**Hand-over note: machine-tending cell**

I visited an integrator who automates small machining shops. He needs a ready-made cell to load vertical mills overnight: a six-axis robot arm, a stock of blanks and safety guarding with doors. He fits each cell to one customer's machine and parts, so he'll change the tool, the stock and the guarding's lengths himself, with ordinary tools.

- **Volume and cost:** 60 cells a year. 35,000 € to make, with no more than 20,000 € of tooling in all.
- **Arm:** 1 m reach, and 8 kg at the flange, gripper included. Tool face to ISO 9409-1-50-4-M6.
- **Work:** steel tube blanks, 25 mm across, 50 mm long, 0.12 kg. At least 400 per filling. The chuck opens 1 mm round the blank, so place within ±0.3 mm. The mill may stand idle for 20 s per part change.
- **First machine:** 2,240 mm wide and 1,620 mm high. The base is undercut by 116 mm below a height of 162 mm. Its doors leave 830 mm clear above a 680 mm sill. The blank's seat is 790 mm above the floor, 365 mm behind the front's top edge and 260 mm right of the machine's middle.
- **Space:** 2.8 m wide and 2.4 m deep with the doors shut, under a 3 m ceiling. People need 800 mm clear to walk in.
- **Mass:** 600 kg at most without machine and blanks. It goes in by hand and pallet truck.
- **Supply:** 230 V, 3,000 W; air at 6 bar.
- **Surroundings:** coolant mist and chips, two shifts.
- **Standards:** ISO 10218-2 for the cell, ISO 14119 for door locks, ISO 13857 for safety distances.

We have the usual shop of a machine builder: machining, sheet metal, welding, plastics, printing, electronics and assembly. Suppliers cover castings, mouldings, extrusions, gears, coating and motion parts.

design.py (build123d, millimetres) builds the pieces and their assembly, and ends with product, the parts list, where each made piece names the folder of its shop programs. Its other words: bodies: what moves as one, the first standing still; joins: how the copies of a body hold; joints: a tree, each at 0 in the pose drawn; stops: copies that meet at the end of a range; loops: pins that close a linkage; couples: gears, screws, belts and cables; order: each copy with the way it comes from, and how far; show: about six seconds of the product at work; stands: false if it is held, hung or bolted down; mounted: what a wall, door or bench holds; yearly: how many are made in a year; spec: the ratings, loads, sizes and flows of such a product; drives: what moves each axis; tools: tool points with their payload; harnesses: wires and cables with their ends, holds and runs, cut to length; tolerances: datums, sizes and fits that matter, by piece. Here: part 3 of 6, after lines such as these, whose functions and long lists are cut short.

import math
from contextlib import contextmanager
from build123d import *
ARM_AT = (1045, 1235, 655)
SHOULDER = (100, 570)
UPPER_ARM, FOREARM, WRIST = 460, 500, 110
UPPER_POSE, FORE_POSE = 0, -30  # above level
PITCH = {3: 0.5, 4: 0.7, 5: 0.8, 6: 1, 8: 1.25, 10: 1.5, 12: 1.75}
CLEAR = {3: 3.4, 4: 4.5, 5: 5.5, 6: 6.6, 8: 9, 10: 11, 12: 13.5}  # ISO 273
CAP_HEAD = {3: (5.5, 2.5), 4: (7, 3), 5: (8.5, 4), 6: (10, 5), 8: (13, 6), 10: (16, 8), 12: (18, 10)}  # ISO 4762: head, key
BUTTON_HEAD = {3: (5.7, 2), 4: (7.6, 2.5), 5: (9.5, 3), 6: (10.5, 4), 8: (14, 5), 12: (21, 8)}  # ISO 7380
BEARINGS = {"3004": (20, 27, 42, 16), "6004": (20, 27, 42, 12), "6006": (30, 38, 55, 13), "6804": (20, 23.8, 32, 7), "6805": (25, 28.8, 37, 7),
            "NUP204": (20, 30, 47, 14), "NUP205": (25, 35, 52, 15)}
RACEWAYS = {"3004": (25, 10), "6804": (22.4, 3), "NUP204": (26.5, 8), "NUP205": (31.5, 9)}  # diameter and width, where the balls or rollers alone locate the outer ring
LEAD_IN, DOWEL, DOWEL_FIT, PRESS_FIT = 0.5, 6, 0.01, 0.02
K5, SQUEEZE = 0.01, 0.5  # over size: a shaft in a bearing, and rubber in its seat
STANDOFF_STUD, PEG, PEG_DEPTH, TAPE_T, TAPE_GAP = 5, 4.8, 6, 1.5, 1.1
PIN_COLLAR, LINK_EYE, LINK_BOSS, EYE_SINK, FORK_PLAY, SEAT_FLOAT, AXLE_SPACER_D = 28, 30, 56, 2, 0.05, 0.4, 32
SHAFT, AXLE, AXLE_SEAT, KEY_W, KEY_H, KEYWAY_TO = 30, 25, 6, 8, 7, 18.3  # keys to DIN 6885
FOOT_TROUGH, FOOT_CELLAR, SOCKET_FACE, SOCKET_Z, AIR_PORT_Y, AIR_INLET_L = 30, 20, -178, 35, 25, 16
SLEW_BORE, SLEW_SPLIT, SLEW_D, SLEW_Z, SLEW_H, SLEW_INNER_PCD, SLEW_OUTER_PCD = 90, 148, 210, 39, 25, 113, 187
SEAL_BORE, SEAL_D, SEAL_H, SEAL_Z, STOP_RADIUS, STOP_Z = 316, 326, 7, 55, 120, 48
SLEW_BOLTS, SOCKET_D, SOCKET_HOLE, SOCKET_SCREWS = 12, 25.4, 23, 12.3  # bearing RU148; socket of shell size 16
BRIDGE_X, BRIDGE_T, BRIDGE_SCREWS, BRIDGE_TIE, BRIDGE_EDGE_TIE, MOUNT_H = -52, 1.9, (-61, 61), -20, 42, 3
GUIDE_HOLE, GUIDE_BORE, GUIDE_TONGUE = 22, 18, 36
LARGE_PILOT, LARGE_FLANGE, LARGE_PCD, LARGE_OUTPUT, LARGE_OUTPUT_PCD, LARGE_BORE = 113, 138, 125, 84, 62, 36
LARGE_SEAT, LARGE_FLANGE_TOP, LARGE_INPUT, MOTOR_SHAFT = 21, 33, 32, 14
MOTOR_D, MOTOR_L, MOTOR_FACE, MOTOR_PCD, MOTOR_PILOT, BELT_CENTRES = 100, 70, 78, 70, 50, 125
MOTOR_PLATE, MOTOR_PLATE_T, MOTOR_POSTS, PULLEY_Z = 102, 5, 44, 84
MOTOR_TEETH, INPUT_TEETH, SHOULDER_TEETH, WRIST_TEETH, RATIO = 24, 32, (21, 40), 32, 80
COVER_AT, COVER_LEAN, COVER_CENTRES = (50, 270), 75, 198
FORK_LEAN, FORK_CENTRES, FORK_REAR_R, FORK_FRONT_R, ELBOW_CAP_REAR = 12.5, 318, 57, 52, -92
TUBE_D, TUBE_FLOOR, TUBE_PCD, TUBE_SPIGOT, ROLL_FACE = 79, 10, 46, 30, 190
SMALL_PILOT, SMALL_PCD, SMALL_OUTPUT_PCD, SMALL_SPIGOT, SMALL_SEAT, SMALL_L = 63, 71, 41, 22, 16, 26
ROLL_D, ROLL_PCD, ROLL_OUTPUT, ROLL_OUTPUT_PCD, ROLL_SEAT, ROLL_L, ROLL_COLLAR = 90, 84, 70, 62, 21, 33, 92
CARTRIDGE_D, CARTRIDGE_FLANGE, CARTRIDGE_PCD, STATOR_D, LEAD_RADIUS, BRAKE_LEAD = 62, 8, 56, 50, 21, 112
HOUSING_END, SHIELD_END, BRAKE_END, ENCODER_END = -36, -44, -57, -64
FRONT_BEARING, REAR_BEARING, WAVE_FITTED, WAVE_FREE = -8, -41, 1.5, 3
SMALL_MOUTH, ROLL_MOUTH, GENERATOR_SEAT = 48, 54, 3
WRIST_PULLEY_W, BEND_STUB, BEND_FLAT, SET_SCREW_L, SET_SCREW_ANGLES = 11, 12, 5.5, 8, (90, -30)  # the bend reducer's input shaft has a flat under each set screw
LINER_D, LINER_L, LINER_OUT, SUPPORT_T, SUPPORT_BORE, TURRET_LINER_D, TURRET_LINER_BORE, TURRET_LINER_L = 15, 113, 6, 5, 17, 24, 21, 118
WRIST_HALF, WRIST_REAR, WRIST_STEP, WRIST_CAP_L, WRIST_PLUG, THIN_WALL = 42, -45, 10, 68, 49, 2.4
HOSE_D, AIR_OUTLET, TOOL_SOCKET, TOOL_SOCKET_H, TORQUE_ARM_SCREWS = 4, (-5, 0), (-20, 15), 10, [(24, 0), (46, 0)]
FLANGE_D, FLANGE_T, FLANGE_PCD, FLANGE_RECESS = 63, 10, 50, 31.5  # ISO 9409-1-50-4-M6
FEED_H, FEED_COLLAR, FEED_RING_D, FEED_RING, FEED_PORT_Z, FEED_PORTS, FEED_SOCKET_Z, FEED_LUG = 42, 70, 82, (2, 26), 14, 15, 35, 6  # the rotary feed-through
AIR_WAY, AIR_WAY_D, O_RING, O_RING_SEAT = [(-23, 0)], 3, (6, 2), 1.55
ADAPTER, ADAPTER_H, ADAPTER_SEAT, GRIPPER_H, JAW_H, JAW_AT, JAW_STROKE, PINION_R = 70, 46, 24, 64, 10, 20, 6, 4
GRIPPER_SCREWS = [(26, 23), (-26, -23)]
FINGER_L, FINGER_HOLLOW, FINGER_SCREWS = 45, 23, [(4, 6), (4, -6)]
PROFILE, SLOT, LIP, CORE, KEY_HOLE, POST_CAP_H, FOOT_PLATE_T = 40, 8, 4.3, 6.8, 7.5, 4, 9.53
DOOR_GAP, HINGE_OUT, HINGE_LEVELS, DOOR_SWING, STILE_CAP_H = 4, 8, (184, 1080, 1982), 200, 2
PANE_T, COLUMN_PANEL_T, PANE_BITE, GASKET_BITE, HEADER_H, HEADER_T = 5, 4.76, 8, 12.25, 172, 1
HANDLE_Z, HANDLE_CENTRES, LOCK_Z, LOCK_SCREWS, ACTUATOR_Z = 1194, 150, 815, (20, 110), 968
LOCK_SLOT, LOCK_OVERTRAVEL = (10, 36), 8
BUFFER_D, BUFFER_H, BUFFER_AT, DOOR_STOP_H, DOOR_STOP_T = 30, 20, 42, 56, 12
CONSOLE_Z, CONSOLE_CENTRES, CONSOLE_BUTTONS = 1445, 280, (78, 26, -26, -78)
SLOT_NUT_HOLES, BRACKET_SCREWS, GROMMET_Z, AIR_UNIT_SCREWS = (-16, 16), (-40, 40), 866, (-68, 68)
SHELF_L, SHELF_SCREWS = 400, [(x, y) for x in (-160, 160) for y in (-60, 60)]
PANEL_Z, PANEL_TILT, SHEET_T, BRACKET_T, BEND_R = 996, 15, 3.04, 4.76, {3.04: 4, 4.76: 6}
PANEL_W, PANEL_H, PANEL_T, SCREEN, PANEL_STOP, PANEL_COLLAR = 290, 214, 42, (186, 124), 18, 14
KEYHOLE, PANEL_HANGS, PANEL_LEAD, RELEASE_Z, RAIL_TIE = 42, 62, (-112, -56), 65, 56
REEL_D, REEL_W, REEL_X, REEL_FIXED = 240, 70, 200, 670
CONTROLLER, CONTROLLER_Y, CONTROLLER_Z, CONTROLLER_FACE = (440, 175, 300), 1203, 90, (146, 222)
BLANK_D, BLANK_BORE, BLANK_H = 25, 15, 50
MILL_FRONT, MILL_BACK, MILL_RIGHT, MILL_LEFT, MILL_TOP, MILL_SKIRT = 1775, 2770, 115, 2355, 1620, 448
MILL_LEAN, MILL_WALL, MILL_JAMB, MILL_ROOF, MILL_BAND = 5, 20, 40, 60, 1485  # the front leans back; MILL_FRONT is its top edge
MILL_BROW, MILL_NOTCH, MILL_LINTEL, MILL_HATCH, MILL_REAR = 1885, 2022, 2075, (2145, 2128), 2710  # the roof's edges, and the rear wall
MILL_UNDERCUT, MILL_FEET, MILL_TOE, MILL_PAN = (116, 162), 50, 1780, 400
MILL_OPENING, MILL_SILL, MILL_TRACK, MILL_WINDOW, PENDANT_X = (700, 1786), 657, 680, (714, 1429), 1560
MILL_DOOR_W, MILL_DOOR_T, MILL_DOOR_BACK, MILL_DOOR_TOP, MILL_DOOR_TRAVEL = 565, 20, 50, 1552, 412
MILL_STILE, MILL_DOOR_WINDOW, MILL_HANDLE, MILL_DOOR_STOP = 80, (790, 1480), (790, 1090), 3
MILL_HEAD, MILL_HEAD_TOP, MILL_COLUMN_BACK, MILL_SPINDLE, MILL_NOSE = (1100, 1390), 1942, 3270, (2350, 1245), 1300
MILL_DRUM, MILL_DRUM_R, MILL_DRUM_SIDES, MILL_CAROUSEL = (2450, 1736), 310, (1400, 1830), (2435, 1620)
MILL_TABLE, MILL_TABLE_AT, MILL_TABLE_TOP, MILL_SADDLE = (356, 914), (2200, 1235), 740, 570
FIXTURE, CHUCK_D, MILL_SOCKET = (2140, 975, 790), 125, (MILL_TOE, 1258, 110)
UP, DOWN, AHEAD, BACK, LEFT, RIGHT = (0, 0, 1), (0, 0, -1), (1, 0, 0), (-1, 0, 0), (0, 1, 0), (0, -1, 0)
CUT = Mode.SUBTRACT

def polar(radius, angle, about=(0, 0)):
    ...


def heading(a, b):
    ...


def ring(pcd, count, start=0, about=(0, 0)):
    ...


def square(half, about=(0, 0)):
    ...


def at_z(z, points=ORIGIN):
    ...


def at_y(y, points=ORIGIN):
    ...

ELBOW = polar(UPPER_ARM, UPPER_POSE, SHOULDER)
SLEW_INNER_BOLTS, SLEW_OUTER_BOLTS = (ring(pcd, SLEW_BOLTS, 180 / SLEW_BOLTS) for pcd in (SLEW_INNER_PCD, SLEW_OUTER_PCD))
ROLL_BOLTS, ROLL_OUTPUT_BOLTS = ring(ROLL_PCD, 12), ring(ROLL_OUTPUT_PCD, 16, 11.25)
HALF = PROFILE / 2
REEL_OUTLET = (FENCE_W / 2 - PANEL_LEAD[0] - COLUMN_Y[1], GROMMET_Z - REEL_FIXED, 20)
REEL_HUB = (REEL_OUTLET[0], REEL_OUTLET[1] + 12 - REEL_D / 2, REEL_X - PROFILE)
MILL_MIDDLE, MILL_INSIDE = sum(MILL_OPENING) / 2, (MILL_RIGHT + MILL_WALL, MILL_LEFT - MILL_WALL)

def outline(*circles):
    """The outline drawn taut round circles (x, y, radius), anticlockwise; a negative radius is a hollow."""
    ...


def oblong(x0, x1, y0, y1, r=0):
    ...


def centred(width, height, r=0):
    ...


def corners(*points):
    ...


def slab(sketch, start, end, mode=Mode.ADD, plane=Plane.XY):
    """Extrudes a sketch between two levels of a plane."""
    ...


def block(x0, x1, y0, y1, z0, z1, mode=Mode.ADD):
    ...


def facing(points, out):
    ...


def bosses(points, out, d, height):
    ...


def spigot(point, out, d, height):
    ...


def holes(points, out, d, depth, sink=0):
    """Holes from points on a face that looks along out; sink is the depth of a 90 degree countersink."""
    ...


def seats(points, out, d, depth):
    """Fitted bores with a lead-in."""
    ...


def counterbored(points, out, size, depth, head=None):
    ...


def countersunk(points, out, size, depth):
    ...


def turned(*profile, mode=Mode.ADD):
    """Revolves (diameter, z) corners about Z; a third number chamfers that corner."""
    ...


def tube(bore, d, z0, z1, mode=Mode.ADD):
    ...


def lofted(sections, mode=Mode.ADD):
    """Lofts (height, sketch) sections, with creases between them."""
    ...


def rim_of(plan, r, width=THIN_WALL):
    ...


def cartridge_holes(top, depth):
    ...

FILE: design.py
def make_hinge_leaf(side, with_pin):
    """The pin lies along z. The leaf reaches along +x into the gap, and bears on the profile on that side of it."""
    y0, y1 = sorted((side * 0.1, side * DOOR_GAP / 2))
    z0, z1 = (-40, 0) if with_pin else (0, 40)
    with BuildPart() as leaf:
        block(7.2, HINGE_OUT + 32, y0, y1, -40, 40)
        block(4.5, 8, y0, y1, z0, z1)
        tube(0, 14, z0, z1)
        if with_pin:
            spigot((0, 0, 0), UP, 7.9, 30)
        else:
            holes(at_z(0), DOWN, 8, 32)
        countersunk([(HINGE_OUT + HALF, side * 0.1, z) for z in SLOT_NUT_HOLES], (0, -side, 0), 5, 3)
    return leaf.part


def make_handle():
    reach = HANDLE_CENTRES / 2
    with BuildPart() as handle:
        slab(corners((-reach - 10, 0), (-reach + 10, 0), (-reach + 10, 32), (-reach + 18, 40), (reach - 18, 40), (reach - 10, 32), (reach - 10, 0),
                     (reach + 10, 0), (reach + 10, 34), (reach - 8, 52), (-reach + 8, 52), (-reach - 10, 34)), -11, 11, plane=Plane.YZ)
        counterbored([(0, y, 52) for y in (-reach, reach)], UP, 8, 52, head=44)
    return handle.part


def make_guard_lock():
    with BuildPart() as lock:
        slab(outline((2 - HALF, 2, 2), (HALF - 2, 2, 2), (HALF - 12, 30, 12), (12 - HALF, 30, 12)), -130, 0, plane=Plane.XZ)
        counterbored([(0, y, 42) for y in LOCK_SCREWS], UP, 5, 42, head=32)
        for x, out in ((HALF, AHEAD), (-HALF, BACK)):  # the dials of the auxiliary release
            holes([(x, 108, 18)], out, 14, 2)
            bosses([Vector(x, 108, 18) - Vector(out) * 2], out, 7, 2)
        for y in (40, 55, 70):  # the lamps' windows
            block(-HALF, HALF, y - 3, y + 3, 41, 42, CUT)
        slab(centred(2 * PROFILE, 12) - centred(PROFILE - 2, 12), -130, 0, CUT, Plane.XZ)  # the step at its base
        holes([(0, RELEASE_Z, 0)], DOWN, 6, 10)
    return lock.part


def make_escape_release():  # pushed from inside the fence, it unlocks the door and so stops arm and mill
    with BuildPart() as button:
        turned((0, -8), (6, -8, LEAD_IN), (6, 0), (7, 0), (7, PROFILE + 14), (36, PROFILE + 14), (36, PROFILE + 26, 4), (0, PROFILE + 26))
    return button.part


def make_guard_lock_head():
    with BuildPart() as head:
        slab(oblong(-18, 18, 2, 36, 3), -176, -130, plane=Plane.XZ)
        block(-9, 9, ACTUATOR_Z - LOCK_Z - 3, ACTUATOR_Z - LOCK_Z + 3, *LOCK_SLOT, CUT)
        slab(centred(40, 80) - oblong(-15, 15, 5, 33, 3), -142, -138, CUT, Plane.XZ)  # the waist, where the head is turned
    return head.part


def make_lock_actuator():
    reach, (tip, bar) = PROFILE + DOOR_GAP, (z + LOCK_OVERTRAVEL for z in LOCK_SLOT)
    with BuildPart() as actuator:
        slab(centred(28, 60, 3), 0, 4)
        block(-14, -10, -14, 14, 4, bar + 4)
        block(-reach - 14, -10, -14, 14, bar, bar + 4)
        block(-reach - 6, -reach + 6, -2, 2, tip, bar)
        holes([(0, y, 4) for y in (-22, 22)], UP, CLEAR[5], 4)
    return actuator.part


def make_door_buffer():
    with BuildPart() as buffer:
        turned((0, -10), (8, -10, LEAD_IN), (8, 0), (BUFFER_D, 0), (BUFFER_D, BUFFER_H, 1), (0, BUFFER_H))
    return buffer.part


def make_one_way_screw(length):  # the ramps that let a driver only tighten it are left out
    with BuildPart() as screw:
        turned((0, -length), (5, -length, 0.6), (5, 0), (9, 0), (9, 3.5, 1.5), (0, 3.5))
        block(-5, 5, -0.6, 0.6, 2, 3.5, CUT)
    return screw.part


def make_console():
    reach = CONSOLE_CENTRES / 2
    with BuildPart() as console:
        slab(centred(42, 2 * reach - 22, 3), 0, 58)
        slab(centred(36, 2 * reach + 16, 3), 0, 4)
        for x in (-16, 13):  # the lugs' ribs
            block(x, x + 3, -reach - 6, reach + 6, 4, 10)
        holes([(0, y, 4) for y in (-reach, reach)], UP, CLEAR[5], 4)
    return console.part


def make_console_face():
    with BuildPart() as face:
        slab(centred(34, 226, 3), 58, 60)
        bosses([(0, CONSOLE_BUTTONS[1], 60)], UP, 26, 8)
        block(-3, 3, CONSOLE_BUTTONS[1] - 12, CONSOLE_BUTTONS[1] + 12, 68, 82)  # the selector
    return face.part


def make_stop_button():
    with BuildPart() as button:
        turned((0, 0), (20, 0), (20, 12), (34, 14), (34, 26, 4), (0, 26))
    return button.part


def make_button():
    with BuildPart() as button:
        turned((0, 0), (26, 0), (26, 11, 2), (0, 11))
    return button.part


def make_hand_panel():
    top = PANEL_H / 2
    with BuildPart() as panel:
        lofted([(z, centred(PANEL_W - 2 * inset, PANEL_H - 2 * inset, 20 - inset)) for z, inset in ((0, 4), (4, 0), (PANEL_T - 4, 0), (PANEL_T, 4))])
        slab(corners((top - 30, PANEL_T), (top, PANEL_T - 10), (top, PANEL_T)), -PANEL_W / 2, PANEL_W / 2, CUT, Plane.YZ)
        bosses([(0, top, PANEL_STOP)], LEFT, 28, PANEL_COLLAR)  # the stop button's collar
        holes([(0, top + PANEL_COLLAR, PANEL_STOP)], LEFT, 20, 10)
        slab(centred(*SCREEN, 8), PANEL_T - 1, PANEL_T, CUT)
        for y in (26, 62):  # two data sockets
            block(PANEL_W / 2 - 8, PANEL_W / 2, y - 7, y + 7, 18, 24, CUT)
        for x in (-112, 112):  # the grips
            lofted([(z, oblong(x - r, x + r, 14 - r, 66 + r, r - 2)) for z, r in ((-24, 14), (-18, 20), (0, 20))])
        bosses([(x, 0, 0) for x in BRACKET_SCREWS], DOWN, 6.6, BRACKET_T + 0.5)  # the studs that it hangs by
        bosses([(x, 0, -BRACKET_T - 0.5) for x in BRACKET_SCREWS], DOWN, 13, 3)
    return panel.part


def make_cable_reel():  # on the inner face of a column post
    x, y, z = REEL_HUB
    with BuildPart() as reel:
        slab(outline((y, z, REEL_D / 2), (REEL_OUTLET[1], REEL_OUTLET[2] + 12, 12)), x - REEL_W / 2, x + REEL_W / 2, plane=Plane.YZ)
        bosses([REEL_OUTLET], UP, 16, 12)
        slab(corners((-30, 0), (30, 0), (y + 30, z), (y - 30, z)), x + REEL_W / 2, x + REEL_W / 2 + 4, plane=Plane.YZ)
        block(x + REEL_W / 2, HALF - 2, -30, 30, 0, 4)
        holes([(0, level, 4) for level in SLOT_NUT_HOLES], UP, CLEAR[5], 4)
    return reel.part


def make_hand_panel_screen():
    with BuildPart() as screen:
        slab(centred(*SCREEN, 8), PANEL_T - 1, PANEL_T)
    return screen.part


def make_controller():
    depth, width, height = CONTROLLER
    with BuildPart() as box:
        slab(oblong(-width / 2, width / 2, 0, height, 6), -depth, 0)
        slab(Pos(0, height / 2) * centred(*CONTROLLER_FACE, 2), 0, 26)
        holes([(24, height / 2 + y, 26) for y in (-56, 56)], UP, 58, 3)  # fan grilles
        with Locations(*[(24, height / 2 + y, 23) for y in (-56, 56)]):
            for r in (8, 15, 22):
                Torus(r, 1.5)
        block(-4, 68, height / 2 - 22, height / 2 + 22, 26, 27)  # rating plate
        bosses([(-54, height / 2 + 90, 26)], UP, 18, 5)  # mains lamp
        bosses([(-18, height / 2 + 92, 26)], UP, 34, 12)  # main switch
        block(-21, -15, height / 2 + 77, height / 2 + 107, 38, 48)
        for y in (-84, -10, 30):  # mains inlet and data sockets
            block(-58, -34, height / 2 + y - 10, height / 2 + y + 10, 18, 26, CUT)
        slab(oblong(-63, -29, 20, 62, 5) - oblong(-61, -31, 22, 60, 3), 71 - height / 2, 73 - height / 2, plane=Plane.XZ)  # the mains plug's bail
        holes([(y, 0, x - depth / 2) for x, y in SHELF_SCREWS], RIGHT, 6, 14)
    return box.part


def make_grommet():
    with BuildPart() as grommet:
        turned((13, -2), (24, -2), (24, 0), (22, 0), (22, COLUMN_PANEL_T), (28, COLUMN_PANEL_T), (28, COLUMN_PANEL_T + 2), (13, COLUMN_PANEL_T + 2))
    return grommet.part


def make_cable_bush():  # lines a cable's way through a post
    with BuildPart() as bush:
        turned((6.2, -PROFILE - 1), (KEY_HOLE + SQUEEZE / 2, -PROFILE - 1), (KEY_HOLE + SQUEEZE / 2, 0), (11, 0), (11, 1), (6.2, 1))
    return bush.part


def make_air_unit():
    with BuildPart() as unit:
        slab(centred(40, 160, 3), 0, 4)
        block(-20, 20, -55, 55, 4, 60)
        bosses([(0, 0, 60), (0, 38, 60)], UP, 30, 36)
        bosses([(-20, 0, 34)], BACK, 40, 18)
        holes([(0, y, 4) for y in AIR_UNIT_SCREWS], UP, CLEAR[4], 4)
    return unit.part


# ======== The customer's mill, in the cell's coordinates


def on_front(z, back=0):
    """A point (x, z) on the leaning front, or so far behind it."""
    return (MILL_FRONT + back - (MILL_TOP - z) * math.tan(math.radians(MILL_LEAN)), z)


def across_mill(sketch, y0, y1, mode=Mode.ADD):
    """Extrudes a side view between two values of y."""
    slab(sketch, -y1, -y0, mode, Plane.XZ)


def mill_window(margin=0):
    low, high = MILL_WINDOW[0] - margin, MILL_WINDOW[1] + margin
    rear = 2606 + 2 * margin
    return corners(on_front(low, 268), (rear, low), (rear, high), on_front(high, 268))


def make_mill_window():
    with BuildPart() as glass:
        across_mill(mill_window(25), MILL_LEFT - 8, MILL_LEFT - 2)
    return glass.part

def make_mill_enclosure():
    """Two side walls, each with a leaning pier beside the doors, and the sheet behind them."""
    eaves = MILL_TOP - MILL_ROOF
    with BuildPart() as enclosure:
        across_mill(corners((on_front(MILL_SILL)[0], MILL_SKIRT), (MILL_BACK, MILL_SKIRT), (MILL_BACK, MILL_TOP), on_front(MILL_TOP), on_front(MILL_SILL)),
                    MILL_RIGHT, MILL_LEFT)
        across_mill(corners(on_front(MILL_SILL, MILL_JAMB), (MILL_REAR, MILL_SILL), (MILL_REAR, eaves), on_front(eaves, MILL_JAMB)), *MILL_INSIDE, CUT)
        block(0, MILL_REAR, *MILL_INSIDE, MILL_SKIRT, MILL_SILL, CUT)
        block(0, MILL_REAR, *MILL_OPENING, MILL_SILL, MILL_TOP, CUT)
        block(MILL_BROW, MILL_BACK, MILL_INSIDE[0] + 30, MILL_OPENING[1], eaves, MILL_TOP, CUT)  # the dark roof lies here
        block(MILL_HATCH[0], MILL_REAR, MILL_OPENING[1], MILL_HATCH[1], eaves, MILL_TOP, CUT)
        across_mill(mill_window(), MILL_RIGHT, MILL_INSIDE[0], CUT)
        across_mill(mill_window(25), MILL_INSIDE[1], MILL_LEFT, CUT)
        # seams: round the top band of each side, and across the roof
        band = corners(on_front(MILL_BAND, 52), (MILL_BACK, MILL_BAND), (MILL_BACK, MILL_TOP), on_front(MILL_TOP, 52))
        for y in (MILL_RIGHT, MILL_LEFT - 3):
            across_mill(band - Pos(5, 5) * band, y, y + 3, CUT)
        for x in (MILL_BROW, MILL_LINTEL):
            block(x - 4, x, MILL_OPENING[1], MILL_INSIDE[1], MILL_TOP - 3, MILL_TOP, CUT)
    return enclosure.part


def mill_head_plan():
    right, left = MILL_HEAD
    return corners((2210, right + 30), (2310, right), (2692, right), (2815, right + 40), (2815, left - 40), (2692, left), (2310, left), (2210, left - 30))


def make_mill_base():
    """The chip pan on its feet, with the dark lining and roof of the work room."""
    (cut_in, cut_up), (right, left) = MILL_UNDERCUT, MILL_INSIDE
    nose, eaves, tuck = on_front(MILL_SILL)[0], MILL_TOP - MILL_ROOF, cut_in * (1 - MILL_FEET / cut_up)
    with BuildPart() as base:
        slab(corners((MILL_RIGHT, MILL_SKIRT), (MILL_RIGHT, cut_up), (MILL_RIGHT + tuck, MILL_FEET), (MILL_LEFT - tuck, MILL_FEET), (MILL_LEFT, cut_up),
                     (MILL_LEFT, MILL_SKIRT)), nose, MILL_BACK, plane=Plane.YZ)
        across_mill(corners((nose, 0), (MILL_TOE, 0), (MILL_TOE, cut_up), (nose, 2 * cut_up)), MILL_RIGHT, MILL_LEFT, CUT)  # toe room
        block(MILL_BACK, MILL_COLUMN_BACK, MILL_HEAD[0] - 200, MILL_HEAD[1] + 200, MILL_FEET, MILL_SKIRT)  # under the column
        bosses([(x, MILL_MIDDLE + y, 0) for x in (MILL_TOE + 120, MILL_COLUMN_BACK - 120) for y in (-270, 270)], UP, 120, MILL_FEET)
        block(nose, MILL_REAR, right, left, MILL_SKIRT, MILL_SILL)
        across_mill(corners(on_front(MILL_SILL, 100), (MILL_REAR, MILL_SILL), (MILL_REAR, eaves), on_front(eaves, 100)), right, left)
        block(nose, MILL_REAR - 10, right + 10, left - 10, MILL_SILL, eaves, CUT)
        lofted([(z, oblong(nose + 100 + fall, MILL_REAR - 10, right + 10 + 2 * fall, left - 10 - 2 * fall)) for z, fall in ((MILL_PAN, 120), (MILL_SILL, 0))], CUT)
        across_mill(mill_window(), MILL_RIGHT + 4, right)  # tinted side window
        across_mill(mill_window(25), left - 10, left, CUT)
        # the roof, notched over the doors, and the lintel that they run against
        block(MILL_BROW, MILL_BACK, right + 30, MILL_OPENING[1], eaves, MILL_TOP)
        block(MILL_BROW, MILL_NOTCH, *MILL_OPENING, eaves, MILL_TOP, CUT)
        block(MILL_HATCH[0], MILL_REAR - 20, *MILL_DRUM_SIDES, eaves, MILL_TOP, CUT)
        slab(mill_head_plan(), eaves, MILL_TOP, CUT)
        block(MILL_LINTEL, MILL_LINTEL + 20, right, left, 1500, eaves)
        slab(corners((1300, 1420), (1860, 1420), (1940, 1480), (1940, 1500), (1360, 1500)), MILL_LINTEL + 10, MILL_LINTEL + 20, plane=Plane.YZ)  # the drum's chip guard
        # the way covers of the cross slide and of the head, in leaves
        for k in range(4):
            half, ridge = 400 - 8 * k, MILL_SADDLE - 10 * k
            leaf = corners((-half, MILL_PAN), (half, MILL_PAN), (half, ridge - 60), (half - 150, ridge), (150 - half, ridge), (-half, ridge - 60))
            slab(Pos(MILL_TABLE_AT[1], 0) * leaf, MILL_TABLE_AT[0] - 200 - 55 * k, MILL_TABLE_AT[0] + 200 + 100 * k, plane=Plane.YZ)
            block(2600 + 12 * k, MILL_REAR, MILL_HEAD[0] - 90 + 8 * k, MILL_HEAD[1] + 90 - 8 * k, 1010 - 160 * k, 1170)
    return base.part


def make_mill_track():  # the doors' sill, with a stop in its middle and at each end
    reach = MILL_DOOR_STOP + MILL_DOOR_TRAVEL + MILL_DOOR_W
    front, rear = on_front(MILL_TRACK, MILL_JAMB + 5)[0], on_front(MILL_TRACK, MILL_DOOR_BACK + MILL_DOOR_T + 10)[0]
    with BuildPart() as track:
        across_mill(corners(on_front(MILL_SILL), (front, MILL_SILL), (front, MILL_TRACK), on_front(MILL_TRACK, 20)), *MILL_OPENING)
        block(front, rear, MILL_MIDDLE - reach - 30, MILL_MIDDLE + reach + 30, MILL_SILL, MILL_TRACK)
        for y0, y1 in ((-reach - 30, -reach), (-MILL_DOOR_STOP, MILL_DOOR_STOP), (reach, reach + 30)):
            block(front, rear, MILL_MIDDLE + y0, MILL_MIDDLE + y1, MILL_TRACK, MILL_TRACK + 8)
    return track.part


def mill_door_face():
    """The left door's outer face, from the foot of its leading edge when it is shut."""
    x, z = on_front(MILL_TRACK, MILL_DOOR_BACK)
    return Plane(origin=(x, 0, z), x_dir=LEFT, z_dir=Vector(AHEAD).rotate(Axis.Y, MILL_LEAN))


def mill_door_window():
    low, high = (z - MILL_TRACK for z in MILL_DOOR_WINDOW)
    return oblong(MILL_STILE, MILL_DOOR_W - MILL_STILE, low, high, 25)


def make_mill_door():  # its top is folded back under the roof
    foot, under, rear = MILL_TRACK + 0.1, MILL_DOOR_TOP - 28, MILL_DOOR_BACK + MILL_DOOR_T
    with BuildPart() as door:
        across_mill(corners(on_front(foot, MILL_DOOR_BACK), on_front(foot, rear), on_front(under, rear), (MILL_LINTEL - 0.1, under), (MILL_LINTEL - 0.1, MILL_DOOR_TOP),
                            on_front(MILL_DOOR_TOP, MILL_DOOR_BACK)), 0, MILL_DOOR_W)
        slab(mill_door_window(), 0, MILL_DOOR_T, CUT, mill_door_face())
    return door.part


def make_mill_door_pane():
    with BuildPart() as glass:
        slab(mill_door_window(), 4, 14, plane=mill_door_face())
    return glass.part


def make_mill_door_handle():
    low, high = (z - MILL_TRACK for z in MILL_HANDLE)
    face = mill_door_face()
    with BuildPart() as handle:
        with BuildLine() as path:
            FilletPolyline(*[face.from_local_coords((0, y, z)) for y, z in ((low, 0), (low, -72), (high, -72), (high, 0))], radius=55)
        with BuildSketch(face.shift_origin(path.line @ 0)):
            Circle(12.5)
        sweep(path=path.line)
    return handle.part


def make_mill_head():
    with BuildPart() as head:
        slab(mill_head_plan(), MILL_TOP - MILL_ROOF, MILL_HEAD_TOP)
        slab(mill_head_plan() & oblong(0, MILL_REAR - 10, *MILL_HEAD), MILL_NOSE, MILL_TOP)
        block(MILL_BACK, MILL_COLUMN_BACK, *MILL_HEAD, MILL_SKIRT, 1778)  # column
    return head.part


def make_mill_tool_changer():
    """The drum of tools, sunk into the roof, and the cam box with its motor's cover."""
    (x, z), (right, left) = MILL_DRUM, MILL_DRUM_SIDES
    with BuildPart() as cover:
        bosses([(x, right, z)], LEFT, 2 * MILL_DRUM_R, left - right)
        block(x - MILL_DRUM_R + 1, x, right, left, MILL_TOP, z)
        block(x + 14, x + MILL_DRUM_R, right, right + 170, z, 2330)
        block(x + 230, x + MILL_DRUM_R, right, left, 0, 2330, CUT)
        holes(at_y(left, ring(380, 12, about=MILL_DRUM)), LEFT, 60, 120)  # tool pockets
    return cover.part


def make_mill_spindle():  # with a holder and an end mill in it
    with BuildPart() as spindle:
        turned((0, -190), (16, -190), (16, -150), (42, -150, 4), (42, -112), (63, -112), (63, -96), (100, -96, 5), (100, -60), (170, -60, 10), (170, 0), (0, 0))
    return spindle.part


def make_mill_carousel():  # the guard round the changer's double arm, which hangs under the drum
    with BuildPart() as carousel:
        turned((0, 1180), (430, 1180, 14), (430, 1270, 6), (400, 1270), (400, 1240), (90, 1240), (90, 1340), (170, 1340, 8), (170, MILL_DRUM[1] - MILL_DRUM_R - 0.05),
               (0, MILL_DRUM[1] - MILL_DRUM_R - 0.05))
        slab(outline((-160, 0, 30), (0, 0, 60), (160, 0, 30), (0, 0, 60)), 1275, 1310)
    return carousel.part


def make_mill_cabinet():
    front, right, left, low, high = MILL_COLUMN_BACK, 805, 1670, 600, 1755
    with BuildPart() as cabinet:
        block(front, front + 270, right, left, low, high)
        block(front, front + 12, right + 20, MILL_HEAD[0], low + 20, high - 20, CUT)
        block(front + 240, front + 244, right, right + 3, low, high, CUT)  # the door's seam
        block(front + 240, front + 244, right, left, high - 3, high, CUT)
    return cabinet.part


def make_mill_table():
    half_y, chuck = MILL_TABLE[1] / 2, (FIXTURE[0] - MILL_TABLE_AT[0], FIXTURE[1] - MILL_TABLE_AT[1])
    with BuildPart() as table:
        slab(centred(*MILL_TABLE, 6), MILL_TABLE_TOP - 70, MILL_TABLE_TOP)
        for x in (-125, 0, 125):  # T-slots
            block(x - 8, x + 8, -half_y, half_y, MILL_TABLE_TOP - 16, MILL_TABLE_TOP, CUT)
            block(x - 14, x + 14, -half_y, half_y, MILL_TABLE_TOP - 27, MILL_TABLE_TOP - 16, CUT)
        # a three-jaw chuck takes the blank
        bosses(at_z(MILL_TABLE_TOP, [chuck]), UP, CHUCK_D + 40, 12)
        bosses(at_z(MILL_TABLE_TOP, [chuck]), UP, CHUCK_D, FIXTURE[2] - MILL_TABLE_TOP)
        for angle in (60, 180, 300):
            slab(Pos(*chuck) * Rot(0, 0, angle) * oblong(BLANK_D / 2 + 1, CHUCK_D / 2 - 4, -8, 8), FIXTURE[2], FIXTURE[2] + 15)
    return table.part


def make_mill_saddle():  # under the table, with a telescopic way cover to each side
    half_x, half_y = (size / 2 for size in MILL_TABLE)
    with BuildPart() as saddle:
        for k in range(3):
            half, eaves, reach = half_x + 4 - 6 * k, MILL_TABLE_TOP - 30 - 7 * k, half_y + 170 + 110 * k
            across_mill(corners((-half, MILL_SADDLE), (half, MILL_SADDLE), (half, eaves), (0, eaves + 16), (-half, eaves)), -reach, reach)
        block(-half_x - 4, half_x + 4, -half_y, half_y, MILL_TABLE_TOP - 70, MILL_TABLE_TOP, CUT)
    return saddle.part


def make_mill_pendant():
    with BuildPart() as pendant:
        across_mill(corners((PENDANT_X, 920), on_front(920), on_front(1585), (PENDANT_X, 1585)), 220, 672)
        block(PENDANT_X, PENDANT_X + 4, 250, 545, 1335, 1552, CUT)  # screen
        with Locations(*[(PENDANT_X, 262 + 27 * i, 1125 + 27 * k) for i in range(11) for k in range(7)]):
            Box(6, 19, 19)
        bosses([(PENDANT_X, 606, 1226)], BACK, 76, 28)  # handwheel
        bosses([(PENDANT_X + 40, 262, 1585)], UP, 50, 72)  # beacon
        slab(oblong(PENDANT_X + 80, MILL_FRONT - 6, 240, 660, 10) - oblong(PENDANT_X + 86, MILL_FRONT - 12, 246, 654, 4), 1585, 1603)  # the tray's rim
        block(PENDANT_X, PENDANT_X + 3, 220, 672, 1074, 1078, CUT)  # the drawer's seam and its handle
        block(PENDANT_X, MILL_FRONT, 220, 223, 1074, 1078, CUT)
        slab(oblong(PENDANT_X - 28, PENDANT_X + 20, 400, 492, 18) - oblong(PENDANT_X - 20, PENDANT_X + 12, 408, 484, 10), 1046, 1056)
    return pendant.part


# ======== Bought parts of the arm, to catalogue sizes


def hexagon(across_flats):
    return corners(*ring(across_flats / math.cos(math.radians(30)), 6))


def make_screw(standard, size, length):
    tip = [(0, -length), (size, -length, min(0.6, 0.12 * size))]
    with BuildPart() as screw:
        if standard == "ISO4762":
            (head, key), top = CAP_HEAD[size], size
            turned(*tip, (size, 0), (head, 0), (head, top, size / 10), (0, top))
        elif standard == "ISO7380":
            (head, key), top = BUTTON_HEAD[size], 0.55 * size
            turned(*tip, (size, 0), (head, 0), (head, 0.15 * top), (0.9 * head, 0.4 * top), (0.45 * head, top), (0, top))
        else:
            key, top = BUTTON_HEAD[size][1], 0
            turned(*tip, (size, -0.62 * size), (2.24 * size, 0), (0, 0))
        slab(hexagon(key), top - 0.45 * size, top, CUT)
    return screw.part


def make_set_screw():
    with BuildPart() as screw:
        turned((0, -SET_SCREW_L), (4, -SET_SCREW_L, 0.5), (4, 0), (0, 0))
        slab(hexagon(2), -3, 0, CUT)
    return screw.part


def make_ring(bore, d, z0, z1):
    with BuildPart() as part:
        tube(bore, d, z0, z1)
    return part.part


def make_inner_ring(bearing):
    bore, split, _, width = BEARINGS[bearing]
    with BuildPart() as race:
        tube(bore, split, 0, width)
        if bearing in RACEWAYS:
            d, track = RACEWAYS[bearing]
            tube(d, split, (width - track) / 2, (width + track) / 2, CUT)
    return race.part


def make_outer_ring(bearing):
    _, split, outside, width = BEARINGS[bearing]
    with BuildPart() as race:
        tube(split + 0.2, outside, 0, width)
        if bearing in RACEWAYS:
            d, track = RACEWAYS[bearing]
            tube(d + 0.1, outside, (width - track) / 2 + 0.05, (width + track) / 2 - 0.05)
    return race.part


def make_snap_ring(bore, groove, thick):
    with BuildPart() as clip:
        tube(bore, groove, 0, thick)
        block(-3, 3, 0, groove, 0, thick, CUT)
    return clip.part


def make_dowel(length):
    with BuildPart() as dowel:
        turned((0, 0), (DOWEL, 0, 0.6), (DOWEL, length, 0.6), (0, length))
    return dowel.part


def make_diamond_pin():
    """Its free half is a running fit and relieved along x, so that it clocks a flange and leaves the centring to the spigot."""
    with BuildPart() as dowel:
        turned((0, 0), (DOWEL, 0, 0.6), (DOWEL, 8), (DOWEL - 0.04, 8), (DOWEL - 0.04, 16, 0.6), (0, 16))
        for hand in (1, -1):
            slab(corners(*[(hand * x, y) for x, y in ((2.2, 0), (0.4, 4), (4, 4), (4, -4), (0.4, -4))]), 8, 16, CUT)
    return dowel.part


def make_key(length):
    reach = (length - KEY_W) / 2
    with BuildPart() as key:
        slab(outline((0, -reach, KEY_W / 2), (0, reach, KEY_W / 2)), 0, KEY_H, plane=Plane.YZ)
    return key.part


def make_standoff(length):
    with BuildPart() as post:
        slab(hexagon(5.5), 0, length)
        bosses(at_z(0), DOWN, 3, STANDOFF_STUD)
        holes(at_z(length), UP, 3, STANDOFF_STUD + 2)
    return post.part


def make_wave_washer():  # three waves, drawn a little into the bearing's outer ring
    thick, rise = 0.3, WAVE_FITTED - 0.1
    with BuildPart() as washer:
        for start in range(0, 360, 60):
            loft([Plane.XZ.rotated((0, 0, a)) * Pos(14.5, (thick + rise - rise * math.cos(math.radians(3 * a))) / 2) * centred(2.4, thick)
                  for a in range(start, start + 61, 10)])
    return washer.part


def make_foam_gasket(plan, r):  # drawn a little into the cover that presses it
    with BuildPart() as gasket:
        slab(rim_of(plan, r), 0, TAPE_T)
    return gasket.part


def make_turret_seal():  # drawn free: the disc presses its lip down by a seventh
    with BuildPart() as seal:
        turned((SEAL_BORE, 0), (SEAL_D + SQUEEZE, 0), (SEAL_D + SQUEEZE, 3.5), (SEAL_BORE + 4, 3.5), (SEAL_D, SEAL_H), (SEAL_D - 3, SEAL_H), (SEAL_BORE, 3.5))
    return seal.part


def make_sleeve_grommet(hole, length):
    with BuildPart() as bush:
        turned((hole - 2, -length, 0.8), (hole + SQUEEZE / 2, -length), (hole + SQUEEZE / 2, 0), (hole + 5, 0), (hole + 5, 1.5), (hole - 2, 1.5, 1))
    return bush.part


def make_guide_grommet():
    lip, top = GUIDE_HOLE + 4, BRIDGE_T + 1.5
    with BuildPart() as grommet:
        turned((GUIDE_BORE, -1, 1), (lip, -1), (lip, 0), (GUIDE_HOLE, 0), (GUIDE_HOLE, BRIDGE_T), (lip, BRIDGE_T), (lip, top), (GUIDE_BORE, top))
        fillet(grommet.edges().filter_by(GeomType.CIRCLE).group_by(Axis.Z)[-1].sort_by(SortBy.RADIUS)[0], 3)
    return grommet.part


def make_hose_coupler():
    with BuildPart() as coupler:
        bosses([(-14, 0, 6)], AHEAD, 9, 28)
        block(-6, 6, -5, 5, 0, 4)
        holes([(14, 0, 6)], AHEAD, 2.5, 28)
    return coupler.part


def make_earth_stud():  # the ring lug lies between its collar and its nut
    with BuildPart() as stud:
        tube(0, 4, -4.5, 10)
        slab(hexagon(7), 0, 4)
        slab(hexagon(7), 5.2, 8.4)
    return stud.part


def make_lock_nut():  # ISO 7040 M6
    with BuildPart() as nut:
        slab(hexagon(10), 0, 5.2)
        turned((0, 5.2), (9.4, 5.2), (8, 7), (0, 7))
        holes(at_z(7), UP, 6, 7)
    return nut.part


def make_slewing_inner():
    with BuildPart() as race:
        tube(SLEW_BORE, SLEW_SPLIT, 0, SLEW_H)
        holes(at_z(0, SLEW_INNER_BOLTS), DOWN, 8, SLEW_H)
    return race.part


def make_slewing_outer():
    with BuildPart() as race:
        tube(SLEW_SPLIT + 0.2, SLEW_D, 0, SLEW_H)
        counterbored(at_z(0, SLEW_OUTER_BOLTS), DOWN, 8, SLEW_H)
    return race.part


def make_large_circular_spline(with_bearing=True):
    """Without the bearing only its teeth meet the cup, which floats along them."""
    inner, free, floor = LARGE_OUTPUT + 0.2, LARGE_OUTPUT + 2, 49.2 if with_bearing else 49.5
    mouth = [(inner, 1)] if with_bearing else [(inner, 36), (free, 36), (free, 1)]
    with BuildPart() as housing:
        turned(*mouth, (LARGE_PILOT, 1, LEAD_IN), (LARGE_PILOT, LARGE_SEAT), (LARGE_FLANGE, LARGE_SEAT), (LARGE_FLANGE, LARGE_FLANGE_TOP),
               (110, LARGE_FLANGE_TOP), (110, 56, 2), (62, 56), (62, 76, 2), (LARGE_INPUT + 0.2, 76), (LARGE_INPUT + 0.2, floor), (inner, floor))
        holes(at_z(LARGE_FLANGE_TOP, ring(LARGE_PCD, 8, 22.5)), UP, CLEAR[6], 12)
    return housing.part


def make_large_flexspline():
    with BuildPart() as output:
        turned((LARGE_BORE, 0), (LARGE_OUTPUT, 0), (LARGE_OUTPUT, 49), (81, 49), (81, 20), (LARGE_BORE, 20))
        holes(at_z(0, ring(LARGE_OUTPUT_PCD, 6, 30)), DOWN, 8, 18)
    return output.part


def make_large_wave_generator():
    with BuildPart() as shaft:
        turned((27, 22), (LARGE_INPUT, 22), (LARGE_INPUT, 36), (80.6, 36), (80.6, 49), (LARGE_INPUT, 49), (LARGE_INPUT, PULLEY_Z + 17), (27, PULLEY_Z + 17))
        block(15, LARGE_INPUT / 2 + 2, -2.5, 2.5, PULLEY_Z, PULLEY_Z + 17)  # key
    return shaft.part


def make_servo_stator():
    with BuildPart() as stator:
        turned((MOTOR_SHAFT + 0.2, 2.5), (MOTOR_PILOT, 2.5), (MOTOR_PILOT, 0), (MOTOR_D, 0, 1), (MOTOR_D, -46), (MOTOR_SHAFT + 0.2, -46),
               (MOTOR_SHAFT + 0.2, -42), (57, -42), (57, -10), (MOTOR_SHAFT + 0.2, -10))
        holes(at_z(0, ring(MOTOR_PCD, 4)), UP, 5, 10)
    return stator.part


def make_servo_rotor():
    end = PULLEY_Z + 17 - MOTOR_FACE
    with BuildPart() as rotor:
        turned((0, -66), (MOTOR_SHAFT, -66), (MOTOR_SHAFT, -41.8), (56, -41.8), (56, -10.2), (MOTOR_SHAFT, -10.2), (MOTOR_SHAFT, end), (0, end))
        block(5, MOTOR_SHAFT / 2 + 2, -2.5, 2.5, end - 17, end)  # key
    return rotor.part


def make_servo_encoder():
    with BuildPart() as encoder:
        turned((0, -MOTOR_L), (80, -MOTOR_L, 2), (80, -60), (MOTOR_SHAFT + 0.2, -60), (MOTOR_SHAFT + 0.2, -67), (0, -67))
    return encoder.part


def pulley_d(teeth, pitch):
    return round(teeth * pitch / math.pi - {5: 1.14, 3: 0.76}[pitch], 2)  # HTD


def make_pulley(teeth, pitch, bore, width, flanged):
    d = pulley_d(teeth, pitch)
    with BuildPart() as pulley:
        tube(bore, d, 0, width)
        holes(at_z(width, ring(d - 0.2 * pitch, teeth)), UP, 0.62 * pitch, width)
        if flanged:
            tube(bore, d + 4, 0, 0.8)
            tube(bore, d + 4, width - 0.8, width)
        if pitch == 5:
            block(0, bore / 2 + 2.2, -2.5, 2.5, 0, width, CUT)  # keyway
    return pulley.part


def make_belt(centres, motor_teeth, input_teeth, pitch, width):
    def loop(out):
        return outline((-centres, 0, pulley_d(motor_teeth, pitch) / 2 + out), (0, 0, pulley_d(input_teeth, pitch) / 2 + out))

    with BuildPart() as belt:  # its back, without the teeth
        slab(loop(pitch / 3), 1, 1 + width)
        slab(loop(0.02), 1, 1 + width, CUT)
    return belt.part


def make_small_circular_spline(mouth=SMALL_MOUTH):
    with BuildPart() as housing:
        turned((50.2, 2), (SMALL_PILOT, 2, LEAD_IN), (SMALL_PILOT, SMALL_SEAT), (TUBE_D, SMALL_SEAT), (TUBE_D, SMALL_L), (mouth, SMALL_L), (mouth, 23.2),
               (42.2, 23.2), (42.2, 12.2), (50.2, 12.2))
        holes(at_z(SMALL_L, ring(SMALL_PCD, 6)), UP, CLEAR[4], 10)
    return housing.part


def make_small_flexspline():
    with BuildPart() as output:
        turned((0, -2), (SMALL_SPIGOT, -2, LEAD_IN), (SMALL_SPIGOT, 0), (50, 0), (50, 12), (42, 12), (42, 23), (40.5, 23), (40.5, 12), (0, 12))
        holes(at_z(0, ring(SMALL_OUTPUT_PCD, 8, 22.5)), DOWN, 3, 9)
    return output.part


def make_roll_circular_spline():
    inner = ROLL_OUTPUT + 0.2
    with BuildPart() as housing:
        turned((inner, 2), (76, 2, LEAD_IN), (76, ROLL_SEAT), (ROLL_D, ROLL_SEAT), (ROLL_D, ROLL_L), (ROLL_MOUTH, ROLL_L), (ROLL_MOUTH, 30.2),
               (52.2, 30.2), (52.2, 19.2), (inner, 19.2))
        holes(at_z(ROLL_L, ROLL_BOLTS), UP, CLEAR[3], ROLL_L - ROLL_SEAT)
    return housing.part


def make_roll_flexspline():
    with BuildPart() as output:
        turned((LINER_D + 0.1, -2), (SMALL_SPIGOT, -2, LEAD_IN), (SMALL_SPIGOT, 0), (ROLL_OUTPUT, 0), (ROLL_OUTPUT, 19), (52, 19), (52, 30), (50.5, 30),
               (50.5, 19), (LINER_D + 0.1, 19))
        holes(at_z(0, ROLL_OUTPUT_BOLTS), DOWN, 3, 9)
    return output.part


def make_liner_bush():
    with BuildPart() as bush:
        turned((LINER_D - 0.06, -4, LEAD_IN), (19, -4), (19, 3), (LINER_D - 2.2, 3, 2), (LINER_D - 2.2, 0), (LINER_D - 0.06, 0))
    return bush.part


def make_bend_wave_generator():
    seat = SMALL_L + 1
    with BuildPart() as shaft:
        turned((0, 14), (40.2, 14), (40.2, 23), (20 + K5, 23), (20 + K5, seat), (0, seat))
        spigot((0, 0, seat), UP, BEND_STUB - 0.02, WRIST_PULLEY_W)
        for angle in SET_SCREW_ANGLES:
            slab(Rot(0, 0, angle) * oblong(BEND_FLAT, BEND_STUB, -BEND_STUB, BEND_STUB), seat + 1, seat + WRIST_PULLEY_W, CUT)
    return shaft.part


def set_screw_seats(radius):
    """Points round the bend pulley, each with its way out."""
    return [((*polar(radius, angle), WRIST_PULLEY_W / 2), (*polar(1, angle), 0)) for angle in SET_SCREW_ANGLES]


def make_bend_pulley():
    plain, rim = make_pulley(WRIST_TEETH, 3, BEND_STUB, WRIST_PULLEY_W, False), pulley_d(WRIST_TEETH, 3) / 2
    with BuildPart() as pulley:
        add(plain)
        for point, out in set_screw_seats(rim):
            holes([point], out, 4, rim - BEND_FLAT)
    return pulley.part


def cartridge_case(top, bottom):
    with BuildPart() as case:
        turned((36.4, top), (CARTRIDGE_D - 1, top), (CARTRIDGE_D - 1, bottom), (21, bottom), (21, top - 4.7), (36.4, top - 4.7))
        cartridge_holes(top, top - bottom)
        if bottom == ENCODER_END:
            holes(at_z(top, [polar(LEAD_RADIUS, BRAKE_LEAD)]), UP, 3.5, top - bottom)
    return case.part


def make_wrist_brake():
    return cartridge_case(SHIELD_END, BRAKE_END)


def make_wrist_encoder():
    return cartridge_case(BRAKE_END, ENCODER_END)


def make_port_plug():
    with BuildPart() as plug:
        turned((0, -4.5), (8, -4.5), (8, 0), (13, 0), (13, 4, 1), (0, 4))
        slab(hexagon(4), 1, 4, CUT)
    return plug.part


def make_air_fitting(thread, d, length=5):
    with BuildPart() as fitting:
        turned((2.5, -length), (thread, -length), (thread, 0), (d, 0), (d, 12, 1), (HOSE_D + 0.1, 12), (HOSE_D + 0.1, 5), (2.5, 5))
    return fitting.part


def make_tool_socket():
    with BuildPart() as socket:
        tube(0, 8, -AIR_INLET_L, TOOL_SOCKET_H)
        slab(hexagon(11), 0, 3)
    return socket.part


def make_feed_shaft():  # both faces to ISO 9409-1-50-4-M6; the tool's screws pass through it
    with BuildPart() as shaft:
        turned((0, 0), (FEED_COLLAR, 0, LEAD_IN), (FEED_COLLAR, FEED_H, LEAD_IN), (0, FEED_H))
        tube(FLANGE_D, FEED_COLLAR, FEED_RING[0] - 0.05, FEED_RING[1] + 0.05, CUT)  # the ring's track
        spigot((0, 0, 0), DOWN, FLANGE_RECESS - 0.06, 4)
        seats(at_z(FEED_H), UP, FLANGE_RECESS, 6)
        holes(at_z(FEED_H, ring(FLANGE_PCD, 4, 45)), UP, CLEAR[6], FEED_H)
        holes([(FLANGE_PCD / 2, 0, 0)], DOWN, DOWEL - DOWEL_FIT, 8)
        holes([(FLANGE_PCD / 2, 0, FEED_H)], UP, DOWEL + DOWEL_FIT, 10)
        bosses([(0, FEED_COLLAR / 2 - 1, FEED_SOCKET_Z)], LEFT, 8, TOOL_SOCKET_H + 1)
        tube(FLANGE_D - AIR_WAY_D - 2, FLANGE_D, FEED_PORT_Z - 2, FEED_PORT_Z + 2, CUT)
        holes([(-FLANGE_D / 2, 0, FEED_PORT_Z)], BACK, AIR_WAY_D, 12)
        holes(at_z(FEED_H, AIR_WAY), UP, AIR_WAY_D + 0.5, FEED_H - FEED_PORT_Z + 2)
    return shaft.part


def make_feed_ring():  # its bearings, seals and brushes are left out
    with BuildPart() as case:
        slab(outline((0, 0, FEED_RING_D / 2), (-22, 2 - WRIST_HALF, 2), (22, 2 - WRIST_HALF, 2)), *FEED_RING)
        holes(at_z(FEED_H), UP, FLANGE_D + 0.06, FEED_H)
        with Locations((0, -WRIST_HALF, FEED_PORT_Z)):
            Box(FEED_LUG, 2 * FEED_LUG, FEED_LUG)  # for the torque arm
        bosses([(-FEED_PORTS, -WRIST_HALF, FEED_PORT_Z)], RIGHT, 8, TOOL_SOCKET_H)
        holes([(FEED_PORTS, -WRIST_HALF, FEED_PORT_Z)], RIGHT, 5, 7)
        holes([(FEED_PORTS, -WRIST_HALF, FEED_PORT_Z)], RIGHT, AIR_WAY_D, 20)
    return case.part


def make_o_ring():
    with BuildPart() as seal:
        Torus(sum(O_RING) / 2, O_RING[1] / 2)
    return seal.part


def make_arm_socket():
    with BuildPart() as socket:
        slab(centred(31, 31, 3), 0, 3)
        turned((0, -10), (SOCKET_HOLE - 0.5, -10), (SOCKET_HOLE - 0.5, 0), (SOCKET_D, 0), (SOCKET_D, 20, LEAD_IN), (0, 20))
        holes(at_z(3, square(SOCKET_SCREWS)), UP, CLEAR[3], 3)
    return socket.part


def make_loom_grommet(hole, bore):
    with BuildPart() as grommet:
        turned((bore, -14, 2), (hole + SQUEEZE, -14, 1), (hole + SQUEEZE, 0), (hole + 4, 0), (hole + 4, 2), (bore, 2, 2))
    return grommet.part


def make_tie_mount(peg=False):
    with BuildPart() as pad:
        slab(centred(12, 12, 1), 0, MOUNT_H)
        block(-1.6, 1.6, -6, 6, 0.8, 2.2, CUT)
        if peg:
            spigot((0, 0, 0), DOWN, PEG + 0.1, PEG_DEPTH - 1)  # it is barbed
    return pad.part


def make_gripper():
    with BuildPart() as gripper:
        slab(centred(64, 56, 4), 0, 6)
        slab(centred(64, 34, 3), 6, GRIPPER_H)
        block(-32, 32, -11.1, 11.1, GRIPPER_H - 6, GRIPPER_H, CUT)
        block(-32, 32, -14.1, 14.1, GRIPPER_H - 6.1, GRIPPER_H - 2.9, CUT)
        holes(at_z(6, GRIPPER_SCREWS), UP, CLEAR[5], 6)
        holes(at_z(GRIPPER_H - 6), UP, 2 * PINION_R + 0.1, 8)
        holes(at_z(GRIPPER_H - 13.9), UP, 22.4, 30.2)
    return gripper.part


def make_gripper_pinion():  # on the rotor of the gripper's motor
    with BuildPart() as pinion:
        turned((0, GRIPPER_H - 44), (22, GRIPPER_H - 44), (22, GRIPPER_H - 14), (2 * PINION_R, GRIPPER_H - 14), (2 * PINION_R, GRIPPER_H - 1), (0, GRIPPER_H - 1))
    return pinion.part


def make_gripper_jaw():
    with BuildPart() as jaw:
        block(-10, 10, -11, 11, 0, JAW_H)
        block(-10, 10, -14, 14, 0, 3)
        block(-JAW_AT - 9, -10, PINION_R + 0.1, 11, 0, 5)  # rack
        holes(at_z(JAW_H, FINGER_SCREWS), UP, 4, 8)
    return jaw.part


# ======== The list of pieces, their places, joins and order

PIECES, PLACES, BODIES, JOINS, JOINTS, LOOPS, COUPLES, DRIVES = {}, {}, {"cell": []}, [], [], [], [], []
BENCH = [[]]  # the steps of the order, then those of the groups that are being built aside
BLACK, TURQUOISE, SILVER = "#232427 paint", "#10b2b8 paint", "aluminium"
SCREW_NAMES = {"ISO4762": "Cap screw", "ISO7380": "Button screw", "ISO10642": "Countersunk screw"}
FLIP = Rot(180, 0, 0)


def made(material, finish, *names, **more):
    for name in names:
        PIECES[name] = {"folder": name.lower().replace(" ", "_"), "material": material, "finish": finish, **more}


def material_of(name):
    return PIECES[name]["material"]


def bought(name, what, grams, finish="steel", **more):
    PIECES[name] = {"bought": what, "grams": grams, "finish": finish, **more}


def threads(points, out, size, depth, male=False):
    return [{"male": male, "d": size, "pitch": PITCH[size], "from": p, "to": tuple(Vector(p) - Vector(out) * depth)} for p in points]


def spot(frame, *point):
    return [round(v, 3) for v in (frame * Pos(*(point or (0, 0, 0)))).position]


def way(frame, direction=UP):
    return [round(v, 6) for v in (frame * Pos(direction)).position - frame.position]


def copy(piece, body, place):
    PLACES.setdefault(piece, []).append(place)
    name = f"{piece}-{len(PLACES[piece])}"
    BODIES.setdefault(body, []).append(name)
    return name


def step(names, frame=None, out=UP, travel=60, **more):
    BENCH[-1].append({"put": names, **({"from": way(frame, out), "travel": travel} if frame and BENCH[-1] else {}), **more})
    return names


def led_in(*moves):
    """The last step's whole way, from its place outward."""
    BENCH[-1][-1] = {"put": BENCH[-1][-1]["put"], "path": moves}


def fit(piece, body, place, out=UP, travel=60, **joined):
    """One copy in a step of its own; press=copy, glue=copy and so on join it."""
    name = step([copy(piece, body, place)], place, out, travel)[0]
    JOINS.extend([name, other, how] for how, other in joined.items())
    return name


def fit_all(piece, body, frame, points, out=UP, travel=30, **joined):
    names = step([copy(piece, body, frame * place) for place in facing(points, out)], frame, out, travel)
    JOINS.extend([name, other, how] for name in names for how, other in joined.items())
    return names


def screws(size, length, body, frame, points, out=UP, standard="ISO4762"):
    """All go in with medium thread lock, but for those through plastic covers and boards."""
    piece = f"{SCREW_NAMES[standard]} M{size}x{length}"
    PIECES[piece] = {"bought": f"{standard} M{size}x{length}", "finish": "blackened steel" if standard == "ISO4762" else "zinc steel"}
    return fit_all(piece, body, frame, points, out, length + 1)


def dowels(length, body, frame, points, out, host):
    PIECES[f"Dowel 6x{length}"] = {"bought": f"ISO2338 6x{length}"}
    return fit_all(f"Dowel 6x{length}", body, frame, [Vector(p) - Vector(out) * 8 for p in points], out, 12, press=host)


def bearing(size, body, host, turning, frame, mouth, out, floats=False):
    """Pressed or slid into the host until it is flush with the mouth of its seat. Gives the inner ring."""
    width = BEARINGS[size][3]
    place = frame * facing([mouth], out)[0] * Pos(0, 0, -width)
    outer, inner = step([copy(f"Bearing {size} outer", body, place), copy(f"Bearing {size} inner", turning, place)], frame, out, width + 4)
    if not floats:
        JOINS.append([outer, host, "press"])
    return inner


def bearing_pair(size, sleeve, body, host, turning, frame, half):
    """A bearing from each face of an eye, with a sleeve between the inner rings. Gives those."""
    first = bearing(size, body, host, turning, frame, (0, 0, half), UP)
    fit(sleeve, turning, frame * Pos(0, 0, BEARINGS[size][3] - half), DOWN, 2 * half)
    return first, bearing(size, body, host, turning, frame, (0, 0, -half), DOWN, floats=True)


def pivot_washers(turning, frame, half):
    """Grease holds them on the bearings until the fork is there."""
    for turn in (Pos(), FLIP):
        fit("Pivot washer", turning, frame * turn * Pos(0, 0, half - EYE_SINK), UP, 10)

def pivot_eye(sleeve, body, host, turning, frame, half):
    """The bearings of a pivot, with their washers."""
    rings = bearing_pair("6004", sleeve, body, host, turning, frame, half - EYE_SINK)
    pivot_washers(turning, frame, half)
    return rings


def seated(shaft, *inner_rings):
    JOINS.extend([inner, shaft, "press"] for inner in inner_rings)


@contextmanager
def group(name, frame=None, out=UP, travel=100, **more):
    BENCH.append([])
    yield
    steps = BENCH.pop()
    BENCH[-1].append({"group": name, "steps": steps})
    step(["@" + name], frame, out, travel, **more)


def hinge(name, on, moves, frame, axis=UP, **more):
    JOINTS.append({"name": name, "type": "hinge", "on": on, "moves": moves, "at": spot(frame), "axis": way(frame, axis), **more})


def link_frame(a, b):
    return SIDE * Pos(*a) * Rot(0, 0, heading(a, b))


ARM = Pos(ARM_AT)
SIDE = ARM * Plane.XZ.location  # x forward, y up, z to the arm's right
UPPER = link_frame(SHOULDER, ELBOW)
FORK = UPPER * Pos(UPPER_ARM, 0) * Rot(0, 0, FORK_LEAN)
CARRIER = SIDE * Pos(*ELBOW) * Rot(0, 0, FORE_POSE)
FORE = CARRIER * Pos(FOREARM, 0)
COVER = SIDE * Pos(*COVER_AT) * Rot(0, 0, COVER_LEAN)
ONWARD = Rot(0, 90, 0)  # turns z along the limb
TOOL = FORE * Pos(WRIST, 0) * ONWARD
HAND = TOOL * Pos(0, 0, FEED_H)

ALLOY = "aluminium 6061-T6"
made(ALLOY, BLACK, "Foot", "Turret disc", "Turret block", "Right cheek", "Left cheek", "Shoulder rocker", "Rear coupler", "Elbow rocker", "Elbow rod",
     "Right arm side", "Left arm side", "Arm web", "Carrier", "Roll tube", "Forearm box", "Drive plate", "Bearing plate", "Wrist body")
made(ALLOY, "black anodised aluminium", "Motor housing", "Roll housing")
made("aluminium 7075-T6", BLACK, "Shoulder link", "Elbow link")
made("alloy steel 42CrMo4", "blackened steel", "Shoulder crank", "Elbow crank", "Elbow lever", "Stop pin")
made("aluminium 7075-T6", SILVER, "Wrist axle")
made("aluminium 5052-H32", BLACK, "Carrier lid", "Cable bridge")
made("aluminium 5052-H32", SILVER, "Neck plate")
made(ALLOY, TURQUOISE, "Right fork plate", "Left fork plate")
made(ALLOY, SILVER, "Turret hub", "Motor plate", "Motor post", "End shield", "Liner support", "Gripper adapter", "Gripper head", "Finger")
made("alloy steel 42CrMo4", "steel", "Long pin", "Fork pin", "Short pin", "Shoulder shaft", "Rocker axle", "Elbow axle", "Rotor shaft")
made("steel C45", "zinc steel", "Pin cap")
made("mild steel S235", "zinc steel", "Cover cleat")
made("steel C45", "blackened steel", "Shaft spacer", "Axle spacer", "Hub spacer", "Short pin spacer", "Long pin spacer", "Shaft cap", "Pivot washer", "Generator spacer")
made("stainless steel 303", "stainless steel", "Tool flange")
made("stainless steel 304", "stainless steel", "Wrist liner", "Turret liner", "Nozzle", "Torque arm")
made("ASA", TURQUOISE, "Right cover", "Left cover", "Elbow cap", "Forearm cover")
made("ASA", BLACK, "Turret hood", "Wrist cap")
made("FR4", "green plastic", "Driver board")

for size in BEARINGS:
    for race, grams in (("inner", 35), ("outer", 80)):
        PIECES[f"Bearing {size} {race}"] = {"bought": f"BEARING {size}"}
        if size == "3004":
            bought(f"Bearing {size} {race}", "double row angular contact ball bearing 3004-2RS, 20 x 42 x 16", grams - 10)
        if size == "6006":
            bought(f"Bearing {size} {race}", "deep groove ball bearing 6006-2RS, 30 x 55 x 13", grams)
        if size == "NUP204":
            bought(f"Bearing {size} {race}", "cylindrical roller bearing NUP 204 E C2, 20 x 47 x 14, greased, with sealing discs", grams)
        if size == "NUP205":
            bought(f"Bearing {size} {race}", "cylindrical roller bearing NUP 205 E, 25 x 52 x 15, greased, with sealing discs", grams + 12)
SLEWING = "crossed roller bearing RU148, 90 x 210 x 25, preloaded"
LARGE_REDUCER = "strain wave reducer size 32, ratio 80, hollow shaft, with crossed roller bearing"
TURRET_REDUCER = "strain wave reducer size 32, ratio 80, hollow shaft, sealed, without output bearing"  # the slewing ring alone carries the turret
ROLL_REDUCER = "strain wave reducer size 20, ratio 80, with crossed roller bearing for a tilting moment of 187 N m"
SMALL_REDUCER = "strain wave reducer size 17, ratio 80, with crossed roller bearing"
BEND_REDUCER = f"{SMALL_REDUCER}, and an input shaft in bearings of its own"
SERVO = "flat servo motor 48 V 540 W 1.9 N m 9.6 A 2700 rpm, with brake 3.2 N m 24 V 10 W and multi-turn absolute encoder without battery"
FRAMELESS = "frameless motor 50 x 21, 48 V 200 W 0.5 N m 5 A, 5500 rpm at most"
BRAKE = "spring-applied brake 0.8 N m, hollow, 24 V 6 W"
ENCODER = "absolute ring encoder, 19 bit, multi-turn without battery, SPI"
GRIPPER = "parallel gripper, servo motor with absolute encoder and brake, rack and pinion, 24 V, CAN, 300 N"
bought("Slewing inner ring", SLEWING, 1900, threads=threads(at_z(0, SLEW_INNER_BOLTS), DOWN, 8, SLEW_H))
bought("Slewing outer ring", SLEWING, 3000)
bought("Large circular spline", LARGE_REDUCER, 1900, "blackened steel")
bought("Large flexspline", LARGE_REDUCER, 750, "blackened steel", threads=threads(at_z(0, ring(LARGE_OUTPUT_PCD, 6, 30)), DOWN, 8, 18))
bought("Large wave generator", LARGE_REDUCER, 550)
bought("Turret circular spline", TURRET_REDUCER, 1600, "blackened steel")
bought("Turret flexspline", TURRET_REDUCER, 750, "blackened steel", threads=PIECES["Large flexspline"]["threads"])
bought("Turret wave generator", TURRET_REDUCER, 550)
bought("Servo stator", SERVO, 1400, BLACK, threads=threads(at_z(0, ring(MOTOR_PCD, 4)), UP, 5, 10))
bought("Servo rotor", SERVO, 550)
bought("Servo brake", SERVO, 450)
bought("Servo encoder", SERVO, 80, "black plastic")
